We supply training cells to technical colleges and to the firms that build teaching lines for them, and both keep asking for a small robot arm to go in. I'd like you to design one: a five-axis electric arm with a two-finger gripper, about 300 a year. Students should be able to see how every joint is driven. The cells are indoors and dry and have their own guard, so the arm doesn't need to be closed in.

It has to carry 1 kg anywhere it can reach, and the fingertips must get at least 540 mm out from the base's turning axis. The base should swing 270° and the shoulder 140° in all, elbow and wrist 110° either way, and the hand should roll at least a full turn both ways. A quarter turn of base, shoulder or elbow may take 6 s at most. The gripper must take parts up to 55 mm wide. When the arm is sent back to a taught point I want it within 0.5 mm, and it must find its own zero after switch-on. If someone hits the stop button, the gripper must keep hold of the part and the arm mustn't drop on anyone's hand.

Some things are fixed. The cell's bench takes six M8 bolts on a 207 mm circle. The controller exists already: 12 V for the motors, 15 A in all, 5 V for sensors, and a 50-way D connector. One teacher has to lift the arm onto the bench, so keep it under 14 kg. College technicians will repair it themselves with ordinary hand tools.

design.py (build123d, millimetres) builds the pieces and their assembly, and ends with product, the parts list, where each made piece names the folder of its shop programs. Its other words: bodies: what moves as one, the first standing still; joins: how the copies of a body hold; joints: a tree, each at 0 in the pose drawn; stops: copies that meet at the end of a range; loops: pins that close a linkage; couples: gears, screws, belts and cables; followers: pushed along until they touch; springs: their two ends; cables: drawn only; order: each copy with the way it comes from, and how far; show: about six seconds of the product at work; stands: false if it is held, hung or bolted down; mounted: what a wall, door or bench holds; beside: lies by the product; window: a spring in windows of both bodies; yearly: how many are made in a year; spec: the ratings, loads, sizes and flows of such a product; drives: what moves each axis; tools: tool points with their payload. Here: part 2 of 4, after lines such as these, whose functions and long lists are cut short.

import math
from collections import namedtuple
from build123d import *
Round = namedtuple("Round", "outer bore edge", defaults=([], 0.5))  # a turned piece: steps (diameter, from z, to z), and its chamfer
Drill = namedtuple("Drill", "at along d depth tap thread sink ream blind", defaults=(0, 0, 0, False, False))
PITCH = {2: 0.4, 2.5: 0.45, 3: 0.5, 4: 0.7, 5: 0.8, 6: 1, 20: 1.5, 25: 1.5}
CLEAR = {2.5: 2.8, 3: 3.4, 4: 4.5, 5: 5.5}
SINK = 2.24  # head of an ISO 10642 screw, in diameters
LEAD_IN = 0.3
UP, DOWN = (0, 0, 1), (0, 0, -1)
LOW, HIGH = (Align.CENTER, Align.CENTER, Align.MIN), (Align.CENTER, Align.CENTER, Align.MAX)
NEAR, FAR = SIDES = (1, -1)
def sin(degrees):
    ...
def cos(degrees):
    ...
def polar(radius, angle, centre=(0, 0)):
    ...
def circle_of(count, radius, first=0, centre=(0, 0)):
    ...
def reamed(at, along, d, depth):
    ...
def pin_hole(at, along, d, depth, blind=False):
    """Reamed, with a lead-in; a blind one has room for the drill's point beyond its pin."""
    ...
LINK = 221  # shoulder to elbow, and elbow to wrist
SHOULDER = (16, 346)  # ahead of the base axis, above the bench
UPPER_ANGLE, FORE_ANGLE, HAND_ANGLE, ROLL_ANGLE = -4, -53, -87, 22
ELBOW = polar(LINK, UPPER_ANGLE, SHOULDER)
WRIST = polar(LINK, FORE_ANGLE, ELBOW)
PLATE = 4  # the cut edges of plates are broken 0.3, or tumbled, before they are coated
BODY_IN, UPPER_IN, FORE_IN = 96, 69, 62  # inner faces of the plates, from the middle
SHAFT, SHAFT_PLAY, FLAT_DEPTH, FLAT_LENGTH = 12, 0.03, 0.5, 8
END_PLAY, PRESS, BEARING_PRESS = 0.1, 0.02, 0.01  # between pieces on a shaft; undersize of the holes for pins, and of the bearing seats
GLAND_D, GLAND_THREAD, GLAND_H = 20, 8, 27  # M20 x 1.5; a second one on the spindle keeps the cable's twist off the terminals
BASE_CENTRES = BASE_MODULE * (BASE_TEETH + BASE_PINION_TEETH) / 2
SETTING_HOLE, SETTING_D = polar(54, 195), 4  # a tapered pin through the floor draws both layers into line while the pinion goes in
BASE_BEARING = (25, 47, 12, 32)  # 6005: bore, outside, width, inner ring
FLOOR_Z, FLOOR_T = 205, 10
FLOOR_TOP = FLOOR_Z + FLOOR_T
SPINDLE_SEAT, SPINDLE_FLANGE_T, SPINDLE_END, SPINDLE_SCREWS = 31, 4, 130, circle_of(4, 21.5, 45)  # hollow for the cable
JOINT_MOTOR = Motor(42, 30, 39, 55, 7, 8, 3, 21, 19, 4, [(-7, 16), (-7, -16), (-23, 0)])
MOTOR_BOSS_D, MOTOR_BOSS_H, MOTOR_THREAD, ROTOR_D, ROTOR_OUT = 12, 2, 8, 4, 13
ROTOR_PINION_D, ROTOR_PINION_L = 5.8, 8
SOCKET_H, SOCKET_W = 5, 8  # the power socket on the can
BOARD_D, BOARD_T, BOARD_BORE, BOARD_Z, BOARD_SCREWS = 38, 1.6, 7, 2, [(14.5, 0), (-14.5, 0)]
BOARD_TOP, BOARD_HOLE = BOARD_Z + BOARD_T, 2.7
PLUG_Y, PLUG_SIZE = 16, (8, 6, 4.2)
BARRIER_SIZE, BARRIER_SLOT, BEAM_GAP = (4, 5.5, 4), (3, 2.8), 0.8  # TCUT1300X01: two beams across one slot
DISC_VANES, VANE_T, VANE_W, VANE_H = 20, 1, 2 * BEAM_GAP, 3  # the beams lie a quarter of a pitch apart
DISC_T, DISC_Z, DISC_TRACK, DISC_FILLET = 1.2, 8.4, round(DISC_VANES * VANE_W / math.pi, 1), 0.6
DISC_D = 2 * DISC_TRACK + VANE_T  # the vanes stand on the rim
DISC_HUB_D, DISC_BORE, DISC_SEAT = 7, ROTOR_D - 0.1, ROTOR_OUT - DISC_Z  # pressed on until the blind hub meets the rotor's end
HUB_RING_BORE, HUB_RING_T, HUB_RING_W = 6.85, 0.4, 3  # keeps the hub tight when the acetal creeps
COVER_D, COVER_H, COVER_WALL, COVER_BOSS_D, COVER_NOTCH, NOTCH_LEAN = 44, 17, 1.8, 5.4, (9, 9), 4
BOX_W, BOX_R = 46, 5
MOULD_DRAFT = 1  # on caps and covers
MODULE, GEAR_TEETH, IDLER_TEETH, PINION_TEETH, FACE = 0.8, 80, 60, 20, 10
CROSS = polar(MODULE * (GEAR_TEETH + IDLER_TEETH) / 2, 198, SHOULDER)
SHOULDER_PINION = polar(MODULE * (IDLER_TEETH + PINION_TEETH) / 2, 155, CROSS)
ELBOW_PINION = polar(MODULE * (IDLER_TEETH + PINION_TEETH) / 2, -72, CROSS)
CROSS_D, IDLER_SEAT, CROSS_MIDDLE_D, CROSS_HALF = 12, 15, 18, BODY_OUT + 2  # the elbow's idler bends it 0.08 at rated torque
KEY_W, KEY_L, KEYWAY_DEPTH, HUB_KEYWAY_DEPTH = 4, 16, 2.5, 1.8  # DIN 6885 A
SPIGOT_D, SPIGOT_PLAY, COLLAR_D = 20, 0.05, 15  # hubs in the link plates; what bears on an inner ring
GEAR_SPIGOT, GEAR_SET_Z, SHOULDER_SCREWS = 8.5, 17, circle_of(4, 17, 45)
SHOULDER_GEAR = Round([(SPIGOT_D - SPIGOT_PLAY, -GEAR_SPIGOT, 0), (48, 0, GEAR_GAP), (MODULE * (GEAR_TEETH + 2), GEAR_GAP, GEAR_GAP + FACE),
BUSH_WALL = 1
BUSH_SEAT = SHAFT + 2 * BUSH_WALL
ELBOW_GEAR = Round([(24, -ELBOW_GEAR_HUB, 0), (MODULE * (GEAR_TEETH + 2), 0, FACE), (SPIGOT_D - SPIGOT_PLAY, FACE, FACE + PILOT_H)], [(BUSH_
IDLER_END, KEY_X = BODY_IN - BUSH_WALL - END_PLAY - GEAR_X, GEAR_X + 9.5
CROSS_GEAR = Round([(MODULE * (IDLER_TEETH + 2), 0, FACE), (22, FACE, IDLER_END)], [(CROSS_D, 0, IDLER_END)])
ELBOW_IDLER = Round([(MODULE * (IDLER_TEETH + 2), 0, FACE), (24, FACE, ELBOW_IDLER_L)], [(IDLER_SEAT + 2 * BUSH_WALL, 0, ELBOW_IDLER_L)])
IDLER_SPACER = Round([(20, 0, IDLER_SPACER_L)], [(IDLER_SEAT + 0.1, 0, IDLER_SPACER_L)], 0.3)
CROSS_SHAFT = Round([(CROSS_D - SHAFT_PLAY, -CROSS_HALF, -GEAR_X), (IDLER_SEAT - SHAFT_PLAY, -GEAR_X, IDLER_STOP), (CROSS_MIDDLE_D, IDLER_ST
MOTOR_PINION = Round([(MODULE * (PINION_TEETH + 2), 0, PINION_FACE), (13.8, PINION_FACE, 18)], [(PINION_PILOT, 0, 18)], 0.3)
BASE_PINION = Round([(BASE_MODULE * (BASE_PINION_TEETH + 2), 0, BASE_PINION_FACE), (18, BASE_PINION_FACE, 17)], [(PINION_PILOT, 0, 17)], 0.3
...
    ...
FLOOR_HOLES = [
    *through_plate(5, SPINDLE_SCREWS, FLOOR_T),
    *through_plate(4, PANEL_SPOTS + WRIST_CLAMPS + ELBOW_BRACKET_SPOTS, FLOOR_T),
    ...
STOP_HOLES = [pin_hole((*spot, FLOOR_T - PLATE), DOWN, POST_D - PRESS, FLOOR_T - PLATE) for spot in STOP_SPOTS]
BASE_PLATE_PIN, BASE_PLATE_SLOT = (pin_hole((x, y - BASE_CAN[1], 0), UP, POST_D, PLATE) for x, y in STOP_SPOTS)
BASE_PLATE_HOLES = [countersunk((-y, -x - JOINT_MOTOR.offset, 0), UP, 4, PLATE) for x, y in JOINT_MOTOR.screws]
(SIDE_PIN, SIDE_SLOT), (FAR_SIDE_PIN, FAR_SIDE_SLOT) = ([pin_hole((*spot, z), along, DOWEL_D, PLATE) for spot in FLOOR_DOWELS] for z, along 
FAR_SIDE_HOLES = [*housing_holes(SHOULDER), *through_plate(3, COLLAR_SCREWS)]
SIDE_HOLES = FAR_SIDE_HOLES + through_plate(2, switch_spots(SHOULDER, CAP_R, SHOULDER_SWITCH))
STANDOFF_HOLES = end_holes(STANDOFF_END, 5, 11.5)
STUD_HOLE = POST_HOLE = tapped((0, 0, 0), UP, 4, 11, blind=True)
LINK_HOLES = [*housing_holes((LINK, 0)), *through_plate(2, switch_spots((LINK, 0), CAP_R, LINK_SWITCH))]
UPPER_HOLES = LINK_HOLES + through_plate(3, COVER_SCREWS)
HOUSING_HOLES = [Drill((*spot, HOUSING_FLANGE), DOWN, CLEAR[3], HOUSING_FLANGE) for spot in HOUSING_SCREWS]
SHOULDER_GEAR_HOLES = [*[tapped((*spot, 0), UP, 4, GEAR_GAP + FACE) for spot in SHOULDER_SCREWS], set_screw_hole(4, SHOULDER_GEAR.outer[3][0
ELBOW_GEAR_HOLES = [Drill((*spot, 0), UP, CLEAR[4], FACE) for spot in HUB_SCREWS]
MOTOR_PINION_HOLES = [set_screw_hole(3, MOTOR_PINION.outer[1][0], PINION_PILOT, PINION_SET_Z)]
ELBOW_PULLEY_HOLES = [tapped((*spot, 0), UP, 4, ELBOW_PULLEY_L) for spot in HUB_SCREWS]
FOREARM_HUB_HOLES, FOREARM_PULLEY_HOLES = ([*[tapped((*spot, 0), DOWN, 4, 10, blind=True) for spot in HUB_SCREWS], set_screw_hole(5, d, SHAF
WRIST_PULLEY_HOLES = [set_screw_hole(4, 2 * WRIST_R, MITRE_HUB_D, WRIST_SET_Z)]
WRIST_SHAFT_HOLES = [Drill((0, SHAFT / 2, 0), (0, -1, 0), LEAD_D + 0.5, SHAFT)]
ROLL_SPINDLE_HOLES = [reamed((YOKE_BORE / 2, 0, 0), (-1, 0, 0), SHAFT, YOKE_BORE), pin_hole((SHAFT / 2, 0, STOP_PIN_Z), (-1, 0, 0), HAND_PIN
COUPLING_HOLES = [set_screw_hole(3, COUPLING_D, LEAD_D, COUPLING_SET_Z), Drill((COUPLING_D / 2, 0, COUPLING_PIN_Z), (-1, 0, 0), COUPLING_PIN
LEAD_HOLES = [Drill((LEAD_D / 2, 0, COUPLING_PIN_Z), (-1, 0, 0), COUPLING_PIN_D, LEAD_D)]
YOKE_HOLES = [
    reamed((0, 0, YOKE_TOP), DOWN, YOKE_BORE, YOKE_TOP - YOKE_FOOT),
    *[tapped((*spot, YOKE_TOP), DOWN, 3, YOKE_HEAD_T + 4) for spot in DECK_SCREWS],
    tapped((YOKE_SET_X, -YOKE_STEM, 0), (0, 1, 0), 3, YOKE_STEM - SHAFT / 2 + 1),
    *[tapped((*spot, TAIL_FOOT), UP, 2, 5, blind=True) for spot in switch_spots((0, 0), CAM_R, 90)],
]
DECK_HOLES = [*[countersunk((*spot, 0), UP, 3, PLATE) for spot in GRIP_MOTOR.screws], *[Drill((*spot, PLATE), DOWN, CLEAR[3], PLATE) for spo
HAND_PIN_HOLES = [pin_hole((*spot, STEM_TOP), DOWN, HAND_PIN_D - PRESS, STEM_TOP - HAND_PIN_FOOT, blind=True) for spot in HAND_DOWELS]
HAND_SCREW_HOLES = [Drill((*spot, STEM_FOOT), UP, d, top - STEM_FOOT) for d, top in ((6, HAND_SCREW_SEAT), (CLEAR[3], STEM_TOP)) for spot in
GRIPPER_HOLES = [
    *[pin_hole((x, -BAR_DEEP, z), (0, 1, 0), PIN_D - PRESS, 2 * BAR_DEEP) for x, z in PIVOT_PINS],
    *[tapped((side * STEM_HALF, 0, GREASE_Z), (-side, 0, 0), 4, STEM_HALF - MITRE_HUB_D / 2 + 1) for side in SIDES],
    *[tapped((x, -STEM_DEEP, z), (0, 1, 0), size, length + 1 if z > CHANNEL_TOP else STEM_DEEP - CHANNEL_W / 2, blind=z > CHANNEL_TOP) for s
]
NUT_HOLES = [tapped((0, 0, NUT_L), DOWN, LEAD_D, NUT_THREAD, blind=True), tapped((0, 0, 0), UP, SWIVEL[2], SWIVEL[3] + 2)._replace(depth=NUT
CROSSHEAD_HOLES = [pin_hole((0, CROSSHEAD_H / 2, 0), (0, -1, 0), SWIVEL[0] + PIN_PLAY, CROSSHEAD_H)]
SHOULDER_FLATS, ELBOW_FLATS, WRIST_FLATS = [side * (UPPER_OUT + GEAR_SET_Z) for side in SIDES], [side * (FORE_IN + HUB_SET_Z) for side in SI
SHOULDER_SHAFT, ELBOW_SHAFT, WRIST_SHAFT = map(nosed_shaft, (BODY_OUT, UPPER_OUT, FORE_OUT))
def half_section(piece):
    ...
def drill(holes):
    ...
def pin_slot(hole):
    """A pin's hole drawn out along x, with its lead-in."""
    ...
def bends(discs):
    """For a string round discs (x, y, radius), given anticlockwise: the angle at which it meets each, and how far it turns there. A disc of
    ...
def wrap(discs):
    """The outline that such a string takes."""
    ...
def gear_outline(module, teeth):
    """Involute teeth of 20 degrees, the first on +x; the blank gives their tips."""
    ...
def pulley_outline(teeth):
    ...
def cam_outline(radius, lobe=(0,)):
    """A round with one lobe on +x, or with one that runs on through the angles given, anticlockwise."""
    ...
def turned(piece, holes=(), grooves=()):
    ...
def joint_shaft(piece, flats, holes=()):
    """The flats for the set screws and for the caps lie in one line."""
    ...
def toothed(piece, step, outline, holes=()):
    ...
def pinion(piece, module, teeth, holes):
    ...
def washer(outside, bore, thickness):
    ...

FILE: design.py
# ---------------------------------------------------------------- pieces of the body
def make_floor():
    with BuildPart() as floor:
        with BuildSketch():
            with Locations((0, -BODY_FRONT)):
                Rectangle(2 * BODY_IN, BODY_FRONT - BODY_BACK, align=(Align.CENTER, Align.MIN))
            Circle(SPINDLE_SEAT / 2, mode=Mode.SUBTRACT)
            with Locations((0, BASE_CENTRES)):
                Circle(BASE_PINION.outer[0][0] / 2 + 0.5, mode=Mode.SUBTRACT)  # the pinion passes
            with Locations(FLOOR_LEAD, SETTING_HOLE):
                Circle(FLOOR_T / 2, mode=Mode.SUBTRACT)  # for the base switch's lead and the setting pin
        extrude(amount=FLOOR_T)
        with Locations((*BASE_CAN, FLOOR_T)):
            Cylinder(BASE_RECESS_D / 2, PLATE, align=HIGH, mode=Mode.SUBTRACT)
        drill(FLOOR_HOLES + STOP_HOLES)
    return floor.part


def make_base_motor_plate():
    with BuildPart() as plate:
        with BuildSketch():
            Circle(BASE_PLATE_D / 2)
            with Locations((0, -JOINT_MOTOR.offset)):
                Circle(MOTOR_BOSS_D / 2, mode=Mode.SUBTRACT)
            with Locations(*BASE_PLATE_SCREWS):
                Circle(CLEAR[4] / 2, mode=Mode.SUBTRACT)
        extrude(amount=PLATE)
        drill([*BASE_PLATE_HOLES, BASE_PLATE_PIN])
        pin_slot(BASE_PLATE_SLOT)
    return plate.part


def side_outline(*own_holes):
    with BuildSketch() as outline:
        Polygon((BODY_BACK, BODY_FOOT), (BODY_FRONT, BODY_FOOT), (BODY_FRONT, BODY_KNEE), (BODY_BROW, BODY_TOP), (BODY_BACK, BODY_TOP), align=None)
        fillet(outline.vertices().filter_by(lambda v: v.Y > BODY_FOOT), 12)
        fillet(outline.vertices().group_by(Axis.Y)[0], 3)
        for d, spots in ((HOUSING_SEAT, [SHOULDER]), (CROSS_D + 2 * BUSH_WALL, [CROSS]), (CAN_HOLE, [WRIST_CAN]), (CLEAR[4], FLOOR_SCREWS + BODY_SPACERS), *own_holes):
            with Locations(*spots):
                Circle(d / 2, mode=Mode.SUBTRACT)
    return outline.sketch


def standoff_seats(z, along):
    return [Drill((*spot, z), along, STANDOFF_SEAT, STANDOFF_SEAT_H) for spot in STANDOFFS]


def make_side_plate():
    with BuildPart() as plate:
        extrude(side_outline((CLEAR[5], STANDOFFS), (LEAD_HOLE, BODY_LEADS)), PLATE, dir=UP)
        drill([*SIDE_HOLES, SIDE_PIN, *standoff_seats(PLATE, DOWN)])
        pin_slot(SIDE_SLOT)
    return plate.part


def make_far_side_plate():
    with BuildPart() as plate:
        extrude(side_outline((ACCESS_D, ELBOW_MOTOR_SCREWS), (LEAD_HOLE, BODY_LEADS[:1])), PLATE, dir=UP)
        drill([*FAR_SIDE_HOLES, FAR_SIDE_PIN])
        pin_slot(FAR_SIDE_SLOT)
    return plate.part


def socket_width(ways):
    return SOCKET_DEEP + CONTACT_PITCH * (ways / 2 - 1)


def make_socket_panel():
    with BuildPart() as panel:
        with BuildSketch():
            RectangleRounded(*PANEL_SIZE[:2], 3)
            with Locations(*PANEL_SCREWS):
                Circle(CLEAR[4] / 2, mode=Mode.SUBTRACT)
            for ways, *spot in SOCKETS.values():
                with Locations(tuple(spot)):
                    Rectangle(socket_width(ways) + 4.2, SOCKET_DEEP + 0.3, mode=Mode.SUBTRACT)
        extrude(amount=PANEL_SIZE[2])
    return panel.part


def make_body_spacer():
    return turned(BODY_SPACER, end_holes(BODY_IN))


def opening(d, shift):
    """A hole, or a slot along y that lets a screw shift so far."""
    with BuildSketch() as hole:
        if shift:
            SlotCenterToCenter(shift, d, rotation=90)
        else:
            Circle(d / 2)
    return hole.sketch


def bracket_web(web):
    """The upright leg of a motor bracket, seen along the motor."""
    half = [(web.root / 2, 0), (web.root / 2, 3 * BRACKET_T), (BRACKET_W / 2, web.height + 14)]
    with BuildSketch() as leg:
        Polygon(*half, *[(-x, y) for x, y in half[::-1]], align=None)
        fillet(leg.vertices().group_by(Axis.Y)[-1], 10)
        for d, spots in ((MOTOR_BOSS_D + 0.3, [(0, 0)]), (CLEAR[4], web.screws)):
            hole = opening(d, web.motor_shift)
            with Locations(*[(y, web.height + x) for x, y in spots]):
                add(hole, mode=Mode.SUBTRACT)
    return leg.sketch


def bracket_foot(web):
    hole = opening(CLEAR[4], web.foot_shift)
    with BuildSketch() as foot:
        Rectangle(BRACKET_FOOT, web.root, align=(Align.MIN, Align.CENTER))
        with Locations((BRACKET_FOOT, 0)):
            Rectangle(BRACKET_EAR_L, BRACKET_EARS, align=(Align.MAX, Align.CENTER))
        fillet(foot.vertices().filter_by(lambda v: v.X > 1), 2)
        with Locations(*BRACKET_SCREWS):
            add(hole, mode=Mode.SUBTRACT)
    return foot.sketch


Web = namedtuple("Web", "height screws root motor_shift foot_shift")
WRIST_WEB = Web(WRIST_MOTOR[1] - FLOOR_TOP, JOINT_MOTOR.screws[:2], BRACKET_W, 0, MOTOR_SHIFT)
ELBOW_WEB = Web(ELBOW_PINION[1] - FLOOR_TOP, JOINT_MOTOR.screws, BRACKET_EARS, MESH_SHIFT, 0)


def motor_bracket(web):
    height, corner = web.height + 14, BRACKET_R + BRACKET_T
    with BuildPart() as bracket:
        with BuildSketch(Plane.XZ) as section:
            Polygon((0, 0), (corner + 1, 0), (corner + 1, BRACKET_T), (BRACKET_T, BRACKET_T), (BRACKET_T, height), (0, height), align=None)
            fillet(section.vertices().sort_by_distance((BRACKET_T, BRACKET_T, 0))[0], BRACKET_R)
            fillet(section.vertices().sort_by_distance((0, 0, 0))[0], corner)
        extrude(amount=BRACKET_EARS / 2, both=True)
        extrude(Plane.YZ * bracket_web(web), BRACKET_FOOT, dir=(1, 0, 0), mode=Mode.INTERSECT)
        with BuildSketch():
            add(bracket_foot(web))
            Rectangle(2 * corner, 2 * BRACKET_EARS, mode=Mode.SUBTRACT)
        extrude(amount=BRACKET_T)
    return bracket.part


def make_wrist_motor_bracket():
    return motor_bracket(WRIST_WEB)


def make_elbow_motor_bracket():
    return motor_bracket(ELBOW_WEB)


def shoulder_plate_outline():
    u, v = SHOULDER_PINION
    with BuildSketch() as outline:
        add(wrap([(*STANDOFFS[0], STANDOFF_D / 2 + 2), (u - 4, v, 19), (*STANDOFFS[1], STANDOFF_D / 2 + 2), (u - 23, v, 8)]))
        with Locations((u, v)):
            Circle(MOTOR_BOSS_D / 2, mode=Mode.SUBTRACT)
            with Locations(*JOINT_MOTOR.screws):
                Circle(CLEAR[4] / 2, mode=Mode.SUBTRACT)
        with Locations(*STANDOFFS):
            Circle(CLEAR[5] / 2, mode=Mode.SUBTRACT)
    return outline.sketch


def make_shoulder_motor_plate():
    with BuildPart() as plate:
        extrude(shoulder_plate_outline(), PLATE, dir=UP)
        drill(standoff_seats(0, UP))
    return plate.part


def make_motor_standoff():
    return turned(MOTOR_STANDOFF, STANDOFF_HOLES)


def make_motor_collar():
    with BuildPart() as collar:
        with BuildSketch():
            Circle(MOTOR_COLLAR_R)
            SlotCenterToCenter(2 * COLLAR_EAR_R, 12, rotation=COLLAR_TURN)
            Circle(JOINT_MOTOR.can_d / 2 + 0.2, mode=Mode.SUBTRACT)
            with Locations(*circle_of(2, COLLAR_EAR_R, COLLAR_TURN)):
                SlotCenterToCenter(MOTOR_SHIFT, CLEAR[3], mode=Mode.SUBTRACT)  # it follows the motor
        extrude(amount=MOTOR_COLLAR_T)
    return collar.part


def make_motor_pinion():
    return pinion(MOTOR_PINION, MODULE, PINION_TEETH, MOTOR_PINION_HOLES)


def make_cross_shaft():
    with BuildPart() as shaft:
        revolve(half_section(CROSS_SHAFT), Axis.Z)
        with BuildSketch(Plane.YZ.offset(CROSS_D / 2 - KEYWAY_DEPTH)):  # both keyways in one line
            with Locations(*[(0, side * KEY_X) for side in SIDES]):
                SlotOverall(KEY_L, KEY_W, rotation=90)
        extrude(amount=KEYWAY_DEPTH, mode=Mode.SUBTRACT)
    return shaft.part


def make_cross_gear():
    with BuildPart() as gear:
        add(toothed(CROSS_GEAR, 0, gear_outline(MODULE, IDLER_TEETH)))
        Box(CROSS_D / 2 + HUB_KEYWAY_DEPTH, KEY_W, IDLER_END, align=(Align.MIN, Align.CENTER, Align.MIN), mode=Mode.SUBTRACT)  # under a tooth, so both gears run in step
    return gear.part


def make_idler_spacer():
    return turned(IDLER_SPACER)


def make_elbow_idler():
    return toothed(ELBOW_IDLER, 0, gear_outline(MODULE, IDLER_TEETH))


def make_bearing_housing():
    return turned(BEARING_HOUSING, HOUSING_HOLES)


def make_cam_cap():
    roof, seat, socket, mouth = CAP_H - CAP_WALL, CAP_SEAT + CAP_WALL, (SHAFT - SHAFT_PLAY - CAP_GRIP) / 2, CAP_SEAT - CAP_SOCKET
    with BuildPart() as cap:
        extrude(cam_outline(CAP_R, CAP_LOBE), CAP_H, dir=UP, taper=MOULD_DRAFT)
        chamfer(cap.faces().sort_by(Axis.Z)[-1].edges(), 1)
        extrude(cam_outline(CAP_R - CAP_WALL, CAP_LOBE), roof, dir=UP, taper=MOULD_DRAFT, mode=Mode.SUBTRACT)
        fillet(cap.edges().filter_by_position(Axis.Z, roof - 0.01, roof + 0.01), 1)
        with Locations((0, 0, mouth)):  # the boss keeps the bearing's inner ring on the shaft
            Cone(socket + 1.6, socket + 1.7, roof - mouth, align=LOW)
        fillet(cap.edges().filter_by_position(Axis.Z, roof - 0.01, roof + 0.01).filter_by(lambda e: e.center().length < 2 * socket + 1), 0.6)
        with BuildSketch(Plane.XY.offset(CAP_SEAT - CAP_GRIP_L)) as hole:  # the shaft's socket, its flat on -x
            Circle(socket)
            with Locations((CAP_GRIP / 2 - END_FLAT, 0)):
                Rectangle(SHAFT, SHAFT, align=(Align.MAX, Align.CENTER), mode=Mode.SUBTRACT)
        extrude(hole.sketch, CAP_GRIP_L, mode=Mode.SUBTRACT)
        extrude(hole.sketch, CAP_SOCKET - CAP_GRIP_L, dir=DOWN, taper=-7, mode=Mode.SUBTRACT)  # lead-in
        with BuildSketch(Plane.XZ) as recess:  # the nose's hole and the screw's recess
            Polygon((0, CAP_SEAT), (NOSE_D / 2 + 0.1, CAP_SEAT), (NOSE_D / 2 + 0.15, seat), (5.1, seat), (5.3, CAP_H), (0, CAP_H), align=None)
        revolve(recess.sketch, Axis.Z, mode=Mode.SUBTRACT)
    return cap.part


# ---------------------------------------------------------------- pieces of the links
def link_plate(radii, screws, rods):
    with BuildSketch() as outline:
        add(wrap([(0, 0, radii[0]), (LINK, 0, radii[1])]))
        for d, spots in ((SPIGOT_D, [(0, 0)]), (HOUSING_SEAT, [(LINK, 0)]), (CLEAR[4], screws)):
            with Locations(*spots):
                Circle(d / 2, mode=Mode.SUBTRACT)
        for (u, v), (low, high) in rods:
            with Locations((u, v + (low + high) / 2)):
                SlotCenterToCenter(high - low, CLEAR[4], rotation=90, mode=Mode.SUBTRACT)  # the rollers shift to tension the belts
    return outline.sketch


def make_upper_arm_plate():
    with BuildPart() as plate:
        with BuildSketch():
            add(link_plate(UPPER_R, [*SHOULDER_SCREWS, HARNESS_POST_AT], [(UPPER_ROD_AT, ROD_TRAVEL), (ELBOW_ROD_AT, STUD_TRAVEL)]))
            add(wrap([(*EAR_AT, EAR_R), (-16, 27, 3), (22, 30, 3)]))
            with Locations(UPPER_LEAD):
                Circle(LEAD_HOLE / 2, mode=Mode.SUBTRACT)
        extrude(amount=PLATE)
        drill(UPPER_HOLES)
    return plate.part


def make_forearm_plate():
    with BuildPart() as plate:
        with BuildSketch():
            add(link_plate(FORE_R, [*FORE_SCREWS, FORE_CLIP], [(FORE_ROD_AT, ROD_TRAVEL)]))
            with Locations((sum(FORE_SLOT) / 2, 0)):
                SlotCenterToCenter(FORE_SLOT[1] - FORE_SLOT[0], FORE_SLOT_W, mode=Mode.SUBTRACT)
        extrude(amount=PLATE)
        drill(LINK_HOLES)
    return plate.part


def make_shoulder_shaft():
    return joint_shaft(SHOULDER_SHAFT, SHOULDER_FLATS)


def make_elbow_shaft():
    return joint_shaft(ELBOW_SHAFT, ELBOW_FLATS)


def make_wrist_shaft():
    return joint_shaft(WRIST_SHAFT, WRIST_FLATS, WRIST_SHAFT_HOLES)


def make_shoulder_gear():
    return toothed(SHOULDER_GEAR, 2, gear_outline(MODULE, GEAR_TEETH), SHOULDER_GEAR_HOLES)


def make_elbow_gear():
    return toothed(ELBOW_GEAR, 1, gear_outline(MODULE, GEAR_TEETH), ELBOW_GEAR_HOLES)


def make_elbow_pulley():
    return toothed(ELBOW_PULLEY, 0, pulley_outline(ELBOW_TEETH), ELBOW_PULLEY_HOLES)


def make_forearm_pulley():
    return toothed(FOREARM_PULLEY, 1, pulley_outline(ELBOW_TEETH), FOREARM_PULLEY_HOLES)


def make_forearm_hub():
    return turned(FOREARM_HUB, FOREARM_HUB_HOLES)


def make_double_pulley():
    return toothed(DOUBLE_PULLEY, 0, pulley_outline(WRIST_TEETH))


def make_wrist_pulley():
    return toothed(WRIST_PULLEY, 0, pulley_outline(WRIST_TEETH), WRIST_PULLEY_HOLES)


def make_pulley_flange():
    return washer(FLANGE_D, BUSH_SEAT + 0.2, FLANGE_T)


def make_elbow_flange():
    return washer(ELBOW_FLANGE_D, BUSH_SEAT + 0.2, FLANGE_T)


def make_short_spacer():
    return turned(SHORT_SPACER)


def make_long_spacer():
    return turned(LONG_SPACER)


def make_wrist_spacer():
    return turned(WRIST_SPACER)


def make_upper_tie_rod():
    return turned(UPPER_ROD, end_holes(UPPER_IN), UPPER_GROOVES)


def make_roller_stud():
    return turned(ROLLER_STUD, [STUD_HOLE], STUD_GROOVES)


def make_harness_post():
    return turned(HARNESS_POST, [POST_HOLE])


def make_forearm_tie_rod():
    return turned(FORE_ROD, end_holes(FORE_IN), FORE_GROOVES)


def make_belt_roller():
    return turned(BELT_ROLLER)


def make_elbow_roller():
    return turned(ELBOW_ROLLER)


# ---------------------------------------------------------------- pieces of wrist and gripper
def yoke_outline():
    """Seen along the wrist shaft: stem, head for the motor, and tail for the roll switch."""
    neck = YOKE_TOP - YOKE_HEAD_T
    hollows = [(TAIL_FRONT, YOKE_FOOT), (YOKE_STEM, TAIL_TOP), (YOKE_STEM, neck), (-YOKE_STEM, neck)]
    with BuildSketch() as outline:
        Polygon((-YOKE_STEM, YOKE_FOOT), hollows[0], (TAIL_FRONT, TAIL_FOOT), (TAIL_BACK, TAIL_FOOT), (TAIL_BACK, TAIL_FOOT + 9), (TAIL_BACK - 10, TAIL_TOP), hollows[1], hollows[2],
                (YOKE_HEAD, neck), (YOKE_HEAD, YOKE_TOP), (-YOKE_HEAD, YOKE_TOP), (-YOKE_HEAD, neck), hollows[3], align=None)
        fillet([v for v in outline.vertices() if any(math.dist((v.X, v.Y), spot) < 0.01 for spot in hollows)], YOKE_CORNER)
    return outline.sketch


def yoke_window():
    with BuildSketch() as window:
        with Locations((0, sum(YOKE_WINDOW) / 2)):
            RectangleRounded(YOKE_WINDOW_W, YOKE_WINDOW[1] - YOKE_WINDOW[0], YOKE_WINDOW_R)
    return window.sketch


def make_yoke():
    with BuildPart() as yoke:
        extrude(Plane.YZ * yoke_outline(), YOKE_HALF, both=True)
        extrude(Plane.XZ * yoke_window(), YOKE_HEAD, dir=(0, -1, 0), mode=Mode.SUBTRACT)
        drill([reamed((YOKE_HALF, 0, 0), (-1, 0, 0), SHAFT, 2 * YOKE_HALF), *YOKE_HOLES])
    return yoke.part


def make_roll_spindle():
    return turned(ROLL_SPINDLE, ROLL_SPINDLE_HOLES, [ROLL_GROOVE])


def make_lead_screw():
    return turned(LEAD_SCREW, LEAD_HOLES)

def make_coupling():
    return turned(COUPLING, COUPLING_HOLES)


def make_motor_deck():
    with BuildPart() as deck:
        with BuildSketch():
            RectangleRounded(DECK_W, DECK_W, 4)
            Circle(MOTOR_BOSS_D / 2 + 0.15, mode=Mode.SUBTRACT)
        extrude(amount=PLATE)
        drill(DECK_HOLES)
    return deck.part


def make_roll_cam():
    with BuildPart() as cam:
        with BuildSketch():
            add(cam_outline(CAM_R))
            for d, spots in ((MITRE_HUB_D + 0.3, [(0, 0)]), (CLEAR[3], HAND_SCREWS), (HAND_PIN_D + 0.2, HAND_DOWELS)):
                with Locations(*spots):
                    Circle(d / 2, mode=Mode.SUBTRACT)
        extrude(amount=CAM_T)
    return cam.part


def stem_outline():
    with BuildSketch() as stem:
        RectangleRounded(2 * STEM_HALF, 2 * STEM_DEEP, STEM_R)
    return stem.sketch


def bar_outline():
    with BuildSketch() as bar:
        add(stem_outline())
        RectangleRounded(2 * BAR_HALF, 2 * BAR_DEEP, 1)
        fillet([v for v in bar.vertices() if math.dist((abs(v.X), abs(v.Y)), (STEM_HALF, BAR_DEEP)) < 0.01], BAR_CORNER)
    return bar.sketch


def nut_room():
    with BuildSketch() as room:
        RectangleRounded(2 * NUT_ROOM_HALF, CHANNEL_W, 3.2)
    return room.sketch


def make_gripper_housing():
    with BuildPart() as housing:
        extrude(Plane.XY.offset(BAR_TOP) * stem_outline(), STEM_TOP - BAR_TOP, dir=UP)
        extrude(Plane.XY.offset(STEM_FOOT) * bar_outline(), BAR_TOP - STEM_FOOT, dir=UP)
        with Locations(*[(side * (STEM_HALF + BAR_HALF / 2), 0, BAR_FOOT) for side in SIDES]):
            Box(BAR_HALF, 2 * STEM_DEEP, BAR_FOOT - STEM_FOOT, align=HIGH, mode=Mode.SUBTRACT)
        with Locations((0, 0, CHANNEL_TOP)):
            Box(2 * BAR_HALF, CHANNEL_W, CHANNEL_TOP - STEM_FOOT, align=HIGH, mode=Mode.SUBTRACT)
        extrude(Plane.XY.offset(CHANNEL_TOP) * nut_room(), NUT_ROOM_TOP - CHANNEL_TOP, dir=UP, mode=Mode.SUBTRACT)
        drill([Drill((0, 0, STEM_TOP), DOWN, MITRE_HUB_D, STEM_TOP - STEM_BORE_FOOT), Drill((0, 0, STEM_TOP), DOWN, STEM_PASS_D, STEM_TOP - CHANNEL_TOP)])
        drill(GRIPPER_HOLES + HAND_PIN_HOLES + HAND_SCREW_HOLES)
    return housing.part


LINK_EYES = [(0, 0), (0, -FINGER_LINK)]
FINGER_EYES = [(0, 0), (PIN_GAP, 0)]


def link_outline():
    with BuildSketch() as link:
        with Locations((0, -FINGER_LINK / 2)):
            SlotCenterToCenter(FINGER_LINK, 2 * EYE_R, rotation=90)
    return link.sketch


def crank_outline():
    with BuildSketch() as crank:
        add(link_outline())
        Polygon((0, -4), (NECK_AT, -NECK_HALF), (CRANK_ARM, -NECK_HALF), (CRANK_ARM, NECK_HALF), (NECK_AT, NECK_HALF), (0, 4), align=None, rotation=CRANK_ANGLE)
        with Locations(polar(CRANK_ARM, CRANK_ANGLE)):
            Circle(KNUCKLE_R)
        knuckle = Vector(polar(CRANK_ARM, CRANK_ANGLE))
        fillet([v for v in crank.vertices() if abs((v.center() - knuckle).length - KNUCKLE_R) < 0.01 and v.center().length < CRANK_ARM - 2.9], CRANK_CORNER)
        fillet([v for v in crank.vertices() if v.X < -1 and 0.5 < abs(v.Y) and v.center().length < 9], CRANK_CORNER)
    return crank.sketch


def crosshead_outline():
    with BuildSketch() as crosshead:
        Rectangle(2 * CROSSHEAD_HALF, CROSSHEAD_H)
        with Locations(*[(side * (FORK_X + 5), 0) for side in SIDES]):
            SlotCenterToCenter(10, FORK_W, mode=Mode.SUBTRACT)
    return crosshead.sketch


def finger_outline():
    back = PIN_GAP + EYE_R
    with BuildSketch() as finger:
        Polygon((-EYE_R, EYE_R), (-EYE_R, -4), (FINGER_FACE, -7), (FINGER_FACE, -FINGER_L), (FINGER_TIP, -FINGER_L), (back, -5), (back, EYE_R), align=None)
        fillet(finger.vertices().group_by(Axis.Y)[-1], 2)
        fillet(finger.vertices().sort_by_distance((FINGER_FACE, -7, 0))[0], 3.2)
    return finger.sketch


def pinned(outline, thickness, eyes, d):
    with BuildPart() as link:
        extrude(outline, thickness / 2, both=True)
        chamfer(link.faces().filter_by(Plane.XY).edges(), LEAD_IN)
        drill([pin_hole((*eye, thickness / 2), DOWN, d, thickness) for eye in eyes])
    return link.part


def make_finger_crank():
    return pinned(crank_outline(), LINK_T, LINK_EYES, PIN_D + PIN_PLAY)


def make_finger_link():
    return pinned(link_outline(), LINK_T, LINK_EYES, PIN_D + PIN_PLAY)


def make_finger():
    with BuildPart() as finger:
        add(pinned(finger_outline(), FINGER_T, FINGER_EYES, PIN_D - PRESS))
        with Locations((0, FINGER_SLOT, 0)):
            Box(4 * PIN_GAP, 3 * EYE_R, CHANNEL_W, align=(Align.CENTER, Align.MIN, Align.CENTER), mode=Mode.SUBTRACT)
    return finger.part


def make_lead_nut():
    with BuildPart() as nut:
        revolve(half_section(LEAD_NUT), Axis.Z)
        drill(NUT_HOLES)
        with BuildSketch(Plane.YZ):
            SlotCenterPoint((0, sum(NUT_SLOT) / 2), (0, NUT_SLOT[1]), NUT_SLOT_W)
        extrude(amount=NUT_D, both=True, mode=Mode.SUBTRACT)
    return nut.part


def make_crosshead():
    with BuildPart() as crosshead:
        extrude(crosshead_outline(), LINK_T / 2, both=True)
        chamfer(crosshead.faces().filter_by(Plane.XY).edges(), LEAD_IN)
        drill(CROSSHEAD_HOLES)
    return crosshead.part


def make_finger_pad():
    with BuildPart() as pad:
        with BuildSketch():
            RectangleRounded(PAD_L, FINGER_T, PAD_CORNER)
        extrude(amount=PAD_T)
    return pad.part


# ---------------------------------------------------------------- pieces of the encoders: z from the motor's back
def make_encoder_board():
    with BuildPart() as board:
        add(washer(BOARD_D, BOARD_BORE, BOARD_T))
        drill([Drill((*spot, 0), UP, BOARD_HOLE, BOARD_T) for spot in BOARD_SCREWS])
    return board.part


def make_encoder_disc():
    rim, crown = DISC_D / 2, DISC_D / 2 - VANE_T
    with BuildPart() as disc:
        with BuildSketch(Plane.XZ) as section:  # hub, web, and a crown that passes through the light barrier
            Polygon((0, 0), (crown, 0), (crown, -VANE_H), (rim, -VANE_H), (rim, DISC_T), (DISC_HUB_D / 2, DISC_T), (DISC_HUB_D / 2 - 0.1, DISC_SEAT + DISC_T), (0, DISC_SEAT + DISC_T), align=None)
            for corner, radius in (((crown, 0, 0), DISC_FILLET), ((rim, DISC_T, 0), DISC_FILLET), ((DISC_HUB_D / 2, DISC_T, 0), 0.5)):
                fillet(section.vertices().sort_by_distance(corner)[0], radius)
        revolve(axis=Axis.Z)
        Cylinder(DISC_BORE / 2, DISC_SEAT, align=LOW, mode=Mode.SUBTRACT)
        Cone(DISC_BORE / 2 + LEAD_IN, DISC_BORE / 2, LEAD_IN, align=LOW, mode=Mode.SUBTRACT)
        with BuildSketch(Plane.YZ.offset(DISC_TRACK)):  # the gaps between the vanes, rounded at their roots
            RectangleRounded(VANE_W, 2 * VANE_H, DISC_FILLET, align=(Align.CENTER, Align.MAX))
        gap = extrude(amount=2 * VANE_T, both=True, mode=Mode.PRIVATE)
        with PolarLocations(0, DISC_VANES, 180 / DISC_VANES):
            add(gap, mode=Mode.SUBTRACT)
    return disc.part


def lead_notch():
    with BuildSketch(Plane.XZ.offset(-BOARD_D / 2 + 1)) as notch:
        Trapezoid(*COVER_NOTCH, 90 - NOTCH_LEAN, align=(Align.CENTER, Align.MIN))
    return notch.sketch


def encoder_fittings():
    """Two bosses that hold the board down, their screw holes, and the notch for the lead."""
    lean = math.tan(math.radians(MOULD_DRAFT / 2)) * (COVER_H - BOARD_TOP)
    with Locations(*[(*spot, BOARD_TOP) for spot in BOARD_SCREWS]):
        Cone(COVER_BOSS_D / 2, COVER_BOSS_D / 2 + lean, COVER_H - BOARD_TOP - 1, align=LOW)
        Cone(CLEAR[2.5] / 2, CLEAR[2.5] / 2 + lean, COVER_H - BOARD_TOP, align=LOW, mode=Mode.SUBTRACT)
    extrude(lead_notch(), 8, dir=(0, 1, 0), mode=Mode.SUBTRACT)


def make_encoder_cover():
    lean = math.tan(math.radians(MOULD_DRAFT))
    with BuildPart() as cover:
        Cone(COVER_D / 2, COVER_D / 2 - COVER_H * lean, COVER_H, align=LOW)
        fillet(cover.faces().sort_by(Axis.Z)[-1].edges(), 2.5)
        Cone(COVER_D / 2 - COVER_WALL, COVER_D / 2 - COVER_WALL - (COVER_H - COVER_WALL) * lean, COVER_H - COVER_WALL, align=LOW, mode=Mode.SUBTRACT)
        fillet(cover.edges().filter_by_position(Axis.Z, COVER_H - COVER_WALL - 0.01, COVER_H - COVER_WALL + 0.01), 0.8)
        with Locations((0, 0, COVER_H)):
            Cone(2, 2.5, 0.5, align=HIGH, mode=Mode.SUBTRACT)  # dimple
        encoder_fittings()
    return cover.part


def make_encoder_box():
    with BuildPart() as box:
        with BuildSketch():
            RectangleRounded(BOX_W, BOX_W, BOX_R)
        extrude(amount=COVER_H)
        fillet(box.faces().sort_by(Axis.Z)[-1].edges(), 1.5)
        with BuildSketch():
            RectangleRounded(BOX_W - 2 * COVER_WALL, BOX_W - 2 * COVER_WALL, BOX_R - COVER_WALL)
        extrude(amount=COVER_H - COVER_WALL, mode=Mode.SUBTRACT)
        encoder_fittings()
    return box.part


# ---------------------------------------------------------------- bought units
def socket_z(motor):
    return motor.socket - motor.gear_l - motor.can_l


def make_motor_case(motor):
    """Gearbox and can. The output shaft is the z axis; the can lies toward -x."""
    back = -motor.gear_l - motor.can_l
    with BuildPart() as case:
        with Locations((-motor.offset, 0, 0)):
            Cylinder(motor.gear_d / 2, motor.gear_l - 2, align=HIGH)
            Cylinder(motor.gear_d / 2 - 2, motor.gear_l, align=HIGH)
            with Locations((0, 0, back)):
                Cylinder(motor.can_d / 2, motor.can_l, align=LOW)
                with Locations(*BOARD_SCREWS):
                    Cylinder(2.4, BOARD_Z, align=HIGH)
                with Locations((motor.can_d / 2, 0, motor.socket)):
                    Box(2 * SOCKET_H, SOCKET_W, SOCKET_W)
                with Locations((0, 0, 10)):
                    Cylinder(motor.can_d / 2 - 5, motor.can_l - 14, align=LOW, mode=Mode.SUBTRACT)  # between the magnets
                Cylinder(ROTOR_D / 2 + 0.03, -back - 12 + motor.offset, align=LOW, mode=Mode.SUBTRACT)
            with Locations((0, 0, motor.offset - 12)):
                Cylinder(ROTOR_PINION_D / 2 + 0.15, ROTOR_PINION_L + 0.2, align=HIGH, mode=Mode.SUBTRACT)
        Cylinder((MOTOR_BOSS_D - SHAFT_PLAY) / 2, MOTOR_BOSS_H, align=LOW)
        drill([Drill((0, 0, MOTOR_BOSS_H), DOWN, motor.shaft + 0.03, MOTOR_BOSS_H + 12)])
        drill([Drill(thread["from"], Vector(thread["to"]) - Vector(thread["from"]), thread["d"], math.dist(thread["from"], thread["to"])) for thread in motor_threads(motor)])
    return case.part


def motor_threads(motor):
    back = -motor.gear_l - motor.can_l - BOARD_Z
    return [*[{"male": False, "d": motor.screw, "pitch": PITCH[motor.screw], "from": [x, y, 0], "to": [x, y, -MOTOR_THREAD - 0.5]} for x, y in motor.screws],
            *[{"male": False, "d": 2.5, "pitch": PITCH[2.5], "from": [x - motor.offset, y, back], "to": [x - motor.offset, y, back + 6]} for x, y in BOARD_SCREWS]]


def make_motor_shaft(motor):
    with BuildPart() as shaft:
        revolve(half_section(Round([(motor.shaft - 0.02, -11.9, motor.shaft_l)])), Axis.Z)
        with Locations((motor.flat, 0, MOTOR_BOSS_H + 2)):
            Box(motor.shaft, motor.shaft, motor.shaft_l, align=(Align.MIN, Align.CENTER, Align.MIN), mode=Mode.SUBTRACT)
    return shaft.part


def make_motor_rotor(motor):
    """z from the motor's back, toward the encoder."""
    length = motor.gear_l + motor.can_l - 12.1 + motor.offset
    with BuildPart() as rotor:
        with Locations((0, 0, -length)):
            Cylinder(ROTOR_D / 2, length + ROTOR_OUT, align=LOW)
            Cylinder(ROTOR_PINION_D / 2, ROTOR_PINION_L, align=LOW)
        with Locations((0, 0, -10.1)):
            Cylinder(motor.can_d / 2 - 5.5, motor.can_l - 14.2, align=HIGH)  # armature
    return rotor.part


def make_hub_ring():
    with BuildPart() as ring:
        add(washer(HUB_RING_BORE + 2 * HUB_RING_T, HUB_RING_BORE, HUB_RING_W))
        Box(HUB_RING_BORE, 0.8, HUB_RING_W, align=(Align.MIN, Align.CENTER, Align.MIN), mode=Mode.SUBTRACT)
    return ring.part


def make_encoder_socket():
    with BuildPart() as socket:
        Box(*PLUG_SIZE, align=LOW)
    return socket.part


def make_light_barrier():
    with BuildPart() as barrier:
        Box(*BARRIER_SIZE, align=LOW)
        with Locations((0, 0, BARRIER_SIZE[2])):
            Box(BARRIER_SIZE[0], *BARRIER_SLOT, align=HIGH, mode=Mode.SUBTRACT)
    return barrier.part


def make_mitre_gear():
    """Straight bevel teeth that run to the origin, the first toward +x."""
    cone = MITRE_MODULE * MITRE_TEETH / 2 / sin(45)
    root, tip = (45 + math.degrees(math.atan(k * MITRE_MODULE / cone)) for k in (-1.24, 1))
    base = math.asin(sin(45) * cos(20))
    roll = lambda a: math.degrees(math.acos(cos(a) / math.cos(base)) / math.sin(base) - math.acos(math.tan(base) * cos(a) / sin(a)))
    half = lambda a: 90 / MITRE_TEETH - 0.08 + roll(45) - roll(a)
    flank = [(a, side * half(a)) for side in (-1, 1) for a in (root, 45, tip)[::-side]]
    sections = [Wire.make_polygon([(*polar(z * sin(a) / cos(a), 360 * k / MITRE_TEETH + off), z) for k in range(MITRE_TEETH) for a, off in flank]) for z in (14, MITRE_BACK + 1)]
    heel, toe = cone / cos(45), (cone - MITRE_FACE) / cos(45)
    with BuildPart() as gear:
        add(Solid.make_loft(sections, ruled=True))
        with BuildSketch(Plane.XZ):
            Polygon((0, MITRE_FRONT), (toe - MITRE_FRONT, MITRE_FRONT), (toe - 15, 15), (heel - 15, 15), (heel - MITRE_BACK, MITRE_BACK), (0, MITRE_BACK), align=None)
        revolve(axis=Axis.Z, mode=Mode.INTERSECT)
        with Locations((0, 0, MITRE_BACK)):
            Cylinder(MITRE_HUB_D / 2 - 0.01, MITRE_END - MITRE_BACK, align=LOW)
        Cylinder(BUSH_SEAT / 2, MITRE_END, align=LOW, mode=Mode.SUBTRACT)
        drill([Drill((x, -y, MITRE_BACK), DOWN, HAND_PIN_D, GEAR_HOLE_DEPTH) for x, y in HAND_SCREWS + HAND_DOWELS])
    return gear.part


MOTOR_PULLEY_HUB = 6
MOTOR_PULLEY_SET_Z = PULLEY_FACE / 2 + MOTOR_PULLEY_HUB / 2


def make_motor_pulley():
    """z = 0 is the belt's middle; the belt slides on over the hub, which lies toward +z."""
    half = PULLEY_FACE / 2
    with BuildPart() as pulley:
        extrude(pulley_outline(MOTOR_PULLEY_TEETH), half, both=True)
        with Locations((0, 0, -half)):
            Cylinder(11.5, FLANGE_T, align=HIGH)
        with Locations((0, 0, half)):
            Cylinder(7.5, MOTOR_PULLEY_HUB, align=LOW)
        Cylinder(JOINT_MOTOR.shaft / 2, 4 * PULLEY_FACE, mode=Mode.SUBTRACT)
        drill([Drill((7.5, 0, MOTOR_PULLEY_SET_Z), (-1, 0, 0), 3, 5)])
    return pulley.part


class Belt:
    """The pitch line of a belt round wheels (x, y, pitch radius), given as for a string. A tooth lies in the groove at `turn` on the first wheel."""

    def __init__(self, wheels, turn, width):
        self.wheels, self.width = wheels, width
        self.runs = [(a, entry, math.radians(bend) * a[2], math.dist(polar(a[2], entry + bend, a), polar(b[2], entry + bend, b))) for a, b, (entry, bend) in zip(wheels, wheels[1:] + wheels[:1], bends(wheels))]
        self.length = sum(arc + line for _, _, arc, line in self.runs)
        self.teeth = round(self.length / BELT_PITCH)
        self.pitch = self.length / self.teeth
        self.start = math.radians((turn - self.runs[0][1]) % 360) * wheels[0][2] % BELT_PITCH

    def point(self, along, out):
        along %= self.length
        for wheel, entry, arc, line in self.runs:
            if along <= arc + line + 1e-9:
                angle = entry + math.degrees(min(along, arc) / wheel[2])
                return polar(max(along - arc, 0), angle + 90, polar(wheel[2] + out, angle, wheel))
            along -= arc + line

    def turn_of(self, k):
        """Where a groove of wheel k has to lie."""
        wheel, entry, arc, _ = self.runs[k]
        before = sum(arc + line for _, _, arc, line in self.runs[:k])
        return entry + math.degrees((arc / 2 + (self.start - before - arc / 2) % self.pitch) / wheel[2])


def make_belt(belt):
    root, tip, height = BELT_TOOTH
    tooth = [(-root / 2, 0), (-tip / 2, height), (tip / 2, height), (root / 2, 0)]
    with BuildPart() as band:
        with BuildSketch():
            add(wrap([(x, y, r + BELT_BACK) for x, y, r in belt.wheels]))
            Polygon(*[belt.point(belt.start + k * belt.pitch + along, -BELT_LINE - deep) for k in range(belt.teeth) for along, deep in tooth], align=None, mode=Mode.SUBTRACT)
        extrude(amount=belt.width / 2, both=True)
    return band.part


UPPER_BELT = Belt([(0, 0, WRIST_R), (LINK, 0, WRIST_R), (*UPPER_ROD_AT, -ROLLER_R - BELT_BACK)], 0, BELT_W)
FORE_BELT = Belt([(0, 0, WRIST_R), (LINK, 0, WRIST_R), (*FORE_ROD_AT, -ROLLER_R - BELT_BACK)], UPPER_BELT.turn_of(1) + UPPER_ANGLE - FORE_ANGLE, BELT_W)
ELBOW_BELT = Belt([(LINK, 0, ELBOW_R), (0, 0, ELBOW_R), (*ELBOW_ROD_AT, -ELBOW_ROLLER_R - BELT_BACK)], FORE_ANGLE - UPPER_ANGLE + HUB_TURN, ELBOW_BELT_W)
MOTOR_BELT = Belt([(*SHOULDER, WRIST_R), (*WRIST_MOTOR, MOTOR_PULLEY_R)], UPPER_ANGLE, BELT_W)


def make_bush(size):
    """Flanged composite bush: the flange stands on z = 0."""
    bore, flange, length = size
    return turned(Round([(bore + 2 * BUSH_WALL, BUSH_WALL - length, 0), (flange, 0, BUSH_WALL)], [(bore, BUSH_WALL - length, BUSH_WALL)], 0.2))


def make_inner_ring(size):
    return turned(Round([(size[3], 0, size[2])], [(size[0], 0, size[2])], 0.3))


def make_outer_ring(size):
    return turned(Round([(size[1], 0, size[2])], [(size[3] + 0.4, 0, size[2])], 0.3))


def make_locknut():
    with BuildPart() as nut:  # KM5
        revolve(half_section(Round([(38, -7, -1.5), (31.5, -1.5, 0)], [(BASE_BEARING[0], -7, 0)])), Axis.Z)
        with PolarLocations(19, 4):
            Box(4, 5, 14, mode=Mode.SUBTRACT)
    return nut.part


def make_circlip(groove_d):
    """DIN 471, as it sits in its groove."""
    r = groove_d / 2
    with BuildPart() as ring:
        with BuildSketch():
            with Locations((0, 0.35)):
                Circle(r + 1.45)
            with Locations((0, -r)):
                RectangleRounded(9.6, 5, 1)
            Circle(r, mode=Mode.SUBTRACT)
            Rectangle(3, 2 * r, align=(Align.CENTER, Align.MAX), mode=Mode.SUBTRACT)
            with Locations((3.2, -r - 0.9), (-3.2, -r - 0.9)):
                Circle(0.8, mode=Mode.SUBTRACT)
        extrude(amount=1)
    return ring.part


def make_e_clip(groove_d, outside, thickness):
    with BuildPart() as clip:
        with BuildSketch():
            Circle(outside / 2)
            Circle(groove_d / 2, mode=Mode.SUBTRACT)
            Polygon((0, 0), (outside, -0.75 * outside), (outside, 0.75 * outside), align=None, mode=Mode.SUBTRACT)
            Rectangle(outside, 0.82 * groove_d, align=(Align.MIN, Align.CENTER), mode=Mode.SUBTRACT)
        extrude(amount=thickness)
    return clip.part


def make_pin(d, length):
    return turned(Round([(d, 0, length)], [], d / 10))


def make_key():
    with BuildPart() as key:
        with BuildSketch():
            SlotOverall(KEY_L, KEY_W)
        extrude(amount=KEY_W)
        chamfer(key.faces().filter_by(Plane.XY).edges(), 0.2)
    return key.part


def make_shoulder_screw(d, length, thread, thread_l, head, head_h):
    """The shoulder seats on z = 0."""
    with BuildPart() as screw:
        revolve(half_section(Round([(thread, -thread_l, 0), (d - PRESS, 0, length), (head, length, length + head_h)], [], 0.2)), Axis.Z)
        with BuildSketch(Plane.XY.offset(length + head_h)):
            RegularPolygon(d / 4, 6, major_radius=False)
        extrude(amount=-head_h / 2, mode=Mode.SUBTRACT)
    return screw.part


def make_spring_pin(d, length):
    with BuildPart() as pin:
        with Locations((0, 0, -length / 2)):
            Cylinder(d / 2, length)
            chamfer(pin.edges().filter_by(GeomType.CIRCLE), d / 5, d / 10)
            Cylinder(0.3 * d, length, mode=Mode.SUBTRACT)
        with Locations((0, -d / 2, -length / 2)):
            Box(0.12 * d, d, length, mode=Mode.SUBTRACT)
    return pin.part


HEADS = {"ISO4762": {3: (5.5, 3), 4: (7, 4), 5: (8.5, 5)}, "ISO7380": {3: (5.7, 1.65), 4: (7.6, 2.2), 5: (9.5, 2.75)}, "ISO7045": {2: (4, 1.6), 2.5: (5, 2.1)}}


def make_screw(standard, d, length):
    r, tip = d / 2, 0.12 * d
    across, high = HEADS.get(standard, {}).get(d, (d, 0))
    head = {"ISO4762": [(r, 0), (across / 2, 0), (across / 2, 0.9 * high), (0.45 * across, high)],
            "ISO7380": [(r, 0), (across / 2, 0), (across / 2, 0.15 * high), (0.45 * across, 0.4 * high), (0.2 * across, high)],
            "ISO7045": [(r, 0), (across / 2, 0), (across / 2, 0.45 * high), (0.3 * across, high)],
            "ISO10642": [(r, r - SINK * r), (SINK * r, 0)],
            "ISO4026": [(r, 0)]}[standard]
    with BuildPart() as screw:
        with BuildSketch(Plane.XZ):
            Polygon((0, -length), (r - tip, -length), (r, tip - length), *head, (0, high), align=None)
        revolve(axis=Axis.Z)
        with BuildSketch(Plane.XY.offset(high)):
            RegularPolygon({"ISO4762": 0.38, "ISO4026": 0.25}.get(standard, 0.3) * d, 6, major_radius=False)
        extrude(amount=-0.45 * d, mode=Mode.SUBTRACT)
    return screw.part


def make_nut():
    with BuildPart() as nut:  # M4
        with BuildSketch():
            RegularPolygon(3.5, 6, major_radius=False)
            Circle(2, mode=Mode.SUBTRACT)
        extrude(amount=3.2)
    return nut.part


def make_switch_case():
    length, height, thickness = SWITCH_SIZE
    top = height - SWITCH_BELOW
    with BuildPart() as case:
        with Locations((0, top - height / 2)):
            Box(length, height, thickness, align=LOW)
        chamfer(case.edges().filter_by(Axis.Z), 0.4)
        drill([Drill((x, 0, 0), UP, 2.35, thickness) for x in SWITCH_HOLES])
        with Locations((PLUNGER_X, top - 1.4, thickness / 2)):
            Box(PLUNGER_D + 0.9, 2.8, PLUNGER_D + 0.1, mode=Mode.SUBTRACT)  # the plunger's guide
        with Locations((*LEVER_HINGE, thickness / 2)):
            Cylinder(0.65, LEVER_W + 0.2, mode=Mode.SUBTRACT)  # groove for the lever's hinge
        with BuildSketch(Plane.XY.offset(thickness - 1.2)):
            with Locations((0, top - height / 2)):
                Rectangle(length, height)
                Rectangle(length - 0.4, height - 0.4, mode=Mode.SUBTRACT)
        extrude(amount=0.15, mode=Mode.SUBTRACT)  # joint of case and cover
    return case.part


def make_switch_lever():
    under = (PLUNGER_X - LEVER_HINGE[0]) * sin(LEVER_LIFT) / cos(LEVER_LIFT) + LEVER_HINGE[1] - 0.1
    foot, middle = SWITCH_SIZE[1] - SWITCH_BELOW - 1, SWITCH_SIZE[2] / 2
    with BuildPart() as lever:
        with Locations(Location((*LEVER_HINGE, middle), (0, 0, LEVER_LIFT))):
            Cylinder(0.6, LEVER_W)
            with Locations((LEVER_L / 2, 0, 0)):
                Box(LEVER_L, 0.3, LEVER_W)
            with Locations(*[(LEVER_L, LEVER_RISE / 2 + 0.3, side * (LEVER_W / 2 - 0.15)) for side in SIDES]):
                Box(2, LEVER_RISE + 0.9, 0.3)
            with Locations((LEVER_L, LEVER_RISE, 0)):
                Cylinder(LEVER_ROLLER / 2, LEVER_W - 0.6)
                Cylinder(0.6, LEVER_W + 0.4)
        with Locations(Location((PLUNGER_X, (under + foot) / 2, middle), (90, 0, 0))):
            Cylinder(PLUNGER_D / 2, under - foot)
    return lever.part


def make_switch_terminals():
    with BuildPart() as tabs:
        with Locations(*[(x, -SWITCH_BELOW - 3.2, SWITCH_SIZE[2] / 2) for x in SWITCH_TERMINALS]):
            Box(0.5, 6.4, 3.2)
            with Locations(Location((0, -1, 0), (0, 90, 0))):
                Cylinder(0.8, 2, mode=Mode.SUBTRACT)
    return tabs.part


def make_grommet():
    return turned(Round([(GROMMET_D, -PLATE - GROMMET_LIP, -PLATE), (LEAD_HOLE, -PLATE, 0), (GROMMET_D, 0, GROMMET_LIP)], [(GROMMET_BORE, -PLATE - GROMMET_LIP, GROMMET_LIP)], 0.3))


def make_cable_gland():
    with BuildPart() as gland:  # M20 x 1.5
        revolve(half_section(Round([(GLAND_D, -GLAND_THREAD, 0), (21, 0, 17), (23, 17, GLAND_H)], [], 1)), Axis.Z)
        with BuildSketch(Plane.XY, Plane.XY.offset(9)):
            RegularPolygon(12.5, 6, major_radius=False)
        extrude(amount=7)
        Cylinder(6, 60, mode=Mode.SUBTRACT)
    return gland.part


def make_panel_post():
    with BuildPart() as standoff:
        Cylinder(0.59 * PANEL_POST_AF, PANEL_POST_L, align=LOW)
        chamfer(standoff.edges().filter_by(GeomType.CIRCLE), 0.08 * PANEL_POST_AF)  # turned ends, which cut the hexagon's corners
        with BuildSketch():
            RegularPolygon(PANEL_POST_AF / 2, 6, major_radius=False, rotation=30)
        extrude(amount=PANEL_POST_L, mode=Mode.INTERSECT)
        with Locations((0, 0, PANEL_POST_L)):
            Cylinder(PANEL_POST_M / 2, PANEL_POST_DEPTH, align=HIGH, mode=Mode.SUBTRACT)
        Cylinder(PANEL_POST_M / 2 - 0.65 * PANEL_POST_PITCH, 1.5 * PANEL_POST_PITCH, align=HIGH)  # undercut
        with Locations((0, 0, -1.5 * PANEL_POST_PITCH)):
            Cylinder(PANEL_POST_M / 2, PANEL_POST_STUD - 1.5 * PANEL_POST_PITCH, align=HIGH)
        chamfer(standoff.edges().group_by(Axis.Z)[0], 0.6 * PANEL_POST_PITCH)
    return standoff.part


def make_connector(ways):
    """A panel socket with its plug latched in; z = 0 is the panel's top."""
    half, under = socket_width(ways) / 2, -PANEL_SIZE[2] - 0.1
    with BuildPart() as connector:
        with Locations((0, 0, SOCKET_FOOT)):
            Box(2 * half, SOCKET_DEEP, SOCKET_TOP - SOCKET_FOOT, align=LOW)
            Box(2 * half - 0.4, SOCKET_DEEP - 0.4, PLUG_TOP - SOCKET_FOOT, align=LOW)
        Box(2 * half + 6, SOCKET_DEEP + 2, 1.2, align=LOW)  # flange
        with Locations((0, SOCKET_DEEP / 2, SOCKET_TOP - 2)):
            Box(3.4, 4.8, PLUG_TOP - SOCKET_TOP, align=LOW)  # the plug's latch
        with BuildSketch(Plane.XZ):  # two springy ears with barbs
            Polygon((half, SOCKET_FOOT), (half + 2, SOCKET_FOOT), (half + 2, under - 2.5), (half + 2.6, under), (half + 2, under), (half + 2, -0.4), (half + 1.2, -0.4), (half + 1.2, SOCKET_FOOT + 1.2), (half, SOCKET_FOOT + 1.2), align=None)
            mirror(about=Plane.YZ)
        extrude(amount=2, both=True)
    return connector.part


def make_wire_plug():
    with BuildPart() as plug:
        Box(*WIRE_PLUG_SIZE, align=LOW)
        chamfer(plug.edges().filter_by(Axis.Y).group_by(Axis.Z)[-1], 1)
    return plug.part


def make_plug():
    with BuildPart() as plug:  # DD-50 in its hood, the cable entering at the origin
        with BuildSketch() as hood:
            Polygon((0, -10), (22, -33), (44, -33), (44, 33), (22, 33), (0, 10), align=None)
            fillet(hood.vertices(), 3)
        extrude(amount=20)
        with BuildSketch(Plane.YZ.offset(44)) as shell:
            with Locations((0, 10)):
                Trapezoid(54, 11, 80)
            fillet(shell.vertices(), 2)
        extrude(amount=6)
    return plug.part


def make_p_clip(bore, reach):
    r = bore / 2
    with BuildPart() as clip:
        with BuildSketch(Plane.XZ):
            with Locations((0, r + CLIP_BAND)):
                Circle(r + CLIP_BAND)
            Rectangle(reach + 5, 2 * CLIP_BAND, align=Align.MIN)
            with Locations((0, r + CLIP_BAND)):
                Circle(r, mode=Mode.SUBTRACT)
        extrude(amount=5, both=True)
        drill([Drill((reach, 0, 0), UP, 4.4, 2 * CLIP_BAND)])
    return clip.part


def tied_at(d):
    """From the axis of a can or rod to that of the harness which lies along it."""
    return (d + HARNESS_D) / 2 + 0.1


def crossing_at(d):
    """The same where it crosses a rod."""
    return tied_at(d) + TIE_T + 0.2


def tie_outline(discs):
    with BuildSketch() as band:
        add(wrap([(x, y, r + TIE_T) for x, y, r in discs]) if discs[1:] else Face(Wire.make_circle(discs[0][2] + TIE_T)))
        with Locations(Location(polar(discs[0][2] + 2.3, 100), 100)):
            Rectangle(4.4, 6.4)  # head
        add(wrap(discs) if discs[1:] else Face(Wire.make_circle(discs[0][2])), mode=Mode.SUBTRACT)
    return band.sketch


def make_cable_tie(d):
    with BuildPart() as tie:
        extrude(tie_outline([(0, 0, d / 2), (tied_at(d), 0, HARNESS_D / 2 + 0.1)]), TIE_W / 2, both=True)
    return tie.part


def make_cross_tie(d):
    """Two loops at right angles: round a rod along z, and round the harness along y."""
    with BuildPart() as tie:
        extrude(tie_outline([(0, 0, d / 2)]), TIE_W / 2, both=True)
        with BuildSketch(Plane.XZ):
            with Locations((crossing_at(d), 0)):
                Circle(HARNESS_D / 2 + 0.1 + TIE_T)
                Circle(HARNESS_D / 2 + 0.1, mode=Mode.SUBTRACT)
        extrude(amount=TIE_W / 2, both=True)
    return tie.part


def make_plug_tie():
    """Round the plug and the deck's edge, its head under the deck; z = 0 is the deck's underside."""
    wide, high = WIRE_PLUG_SIZE[0], PLATE + WIRE_PLUG_SIZE[2]
    with BuildPart() as tie:
        with BuildSketch(Plane.XZ):
            with Locations((0, high / 2)):
                RectangleRounded(wide + 2 * PLUG_TIE_T, high + 2 * PLUG_TIE_T, PLUG_TIE_T)
                Rectangle(wide, high, mode=Mode.SUBTRACT)
        extrude(amount=PLUG_TIE_W / 2, both=True)
        Box(4.6, 4.6, 3.6, align=HIGH)
    return tie.part


def make_cube():
    with BuildPart() as cube:
        Box(CUBE, CUBE, CUBE)
        fillet(cube.edges(), 1)
    return cube.part


# ---------------------------------------------------------------- where everything goes, in the order of assembly
PLACES, BODIES, JOINS, ORDER = {}, {"base": []}, [], []
SCREW_KINDS = {"ISO4762": "Cap screw", "ISO7380": "Button screw", "ISO7045": "Pan screw", "ISO10642": "Countersunk screw", "ISO4026": "Set screw"}
SCREWS = {}
FLIP, TO_X = Rot(180, 0, 0), Rot(0, 90, 0)


def side_view(centre, angle):
    """The frame of a link: x along it, y above it, z toward the far side."""
    return Plane((0, -centre[0], centre[1]), x_dir=(0, -cos(angle), sin(angle)), z_dir=(-1, 0, 0)).location


BODY, UPPER, FORE, TILT = side_view((0, 0), 0), side_view(SHOULDER, UPPER_ANGLE), side_view(ELBOW, FORE_ANGLE), side_view(WRIST, HAND_ANGLE)
YOKE = Pos(0, -WRIST[0], WRIST[1]) * Rot(-90 - HAND_ANGLE, 0, 0)
HAND = YOKE * Rot(0, 0, ROLL_ANGLE)
TIP = (LINK, 0)
SIDE_NAME = {NEAR: "near", FAR: "far"}


def on(link, x, spot=(0, 0), facing=FAR, turn=0):
    """A place in a link, x from the robot's middle, whose z faces the near or the far side."""
    return link * Pos(*spot, -x) * Rot(0, 0, turn) * Rot(90 + 90 * facing, 0, 0)


def point(at, x=0, y=0, z=0):
    return [round(v, 3) for v in (at * Pos(x, y, z)).position]


def way(at, x=0, y=0, z=1):
    return [round(v, 5) for v in (at * Pos(x, y, z)).position - at.position]


def put(piece, body, at):
    PLACES.setdefault(piece, []).append(at)
    name = f"{piece}-{len(PLACES[piece])}"
    BODIES.setdefault(body, []).append(name)
    return name
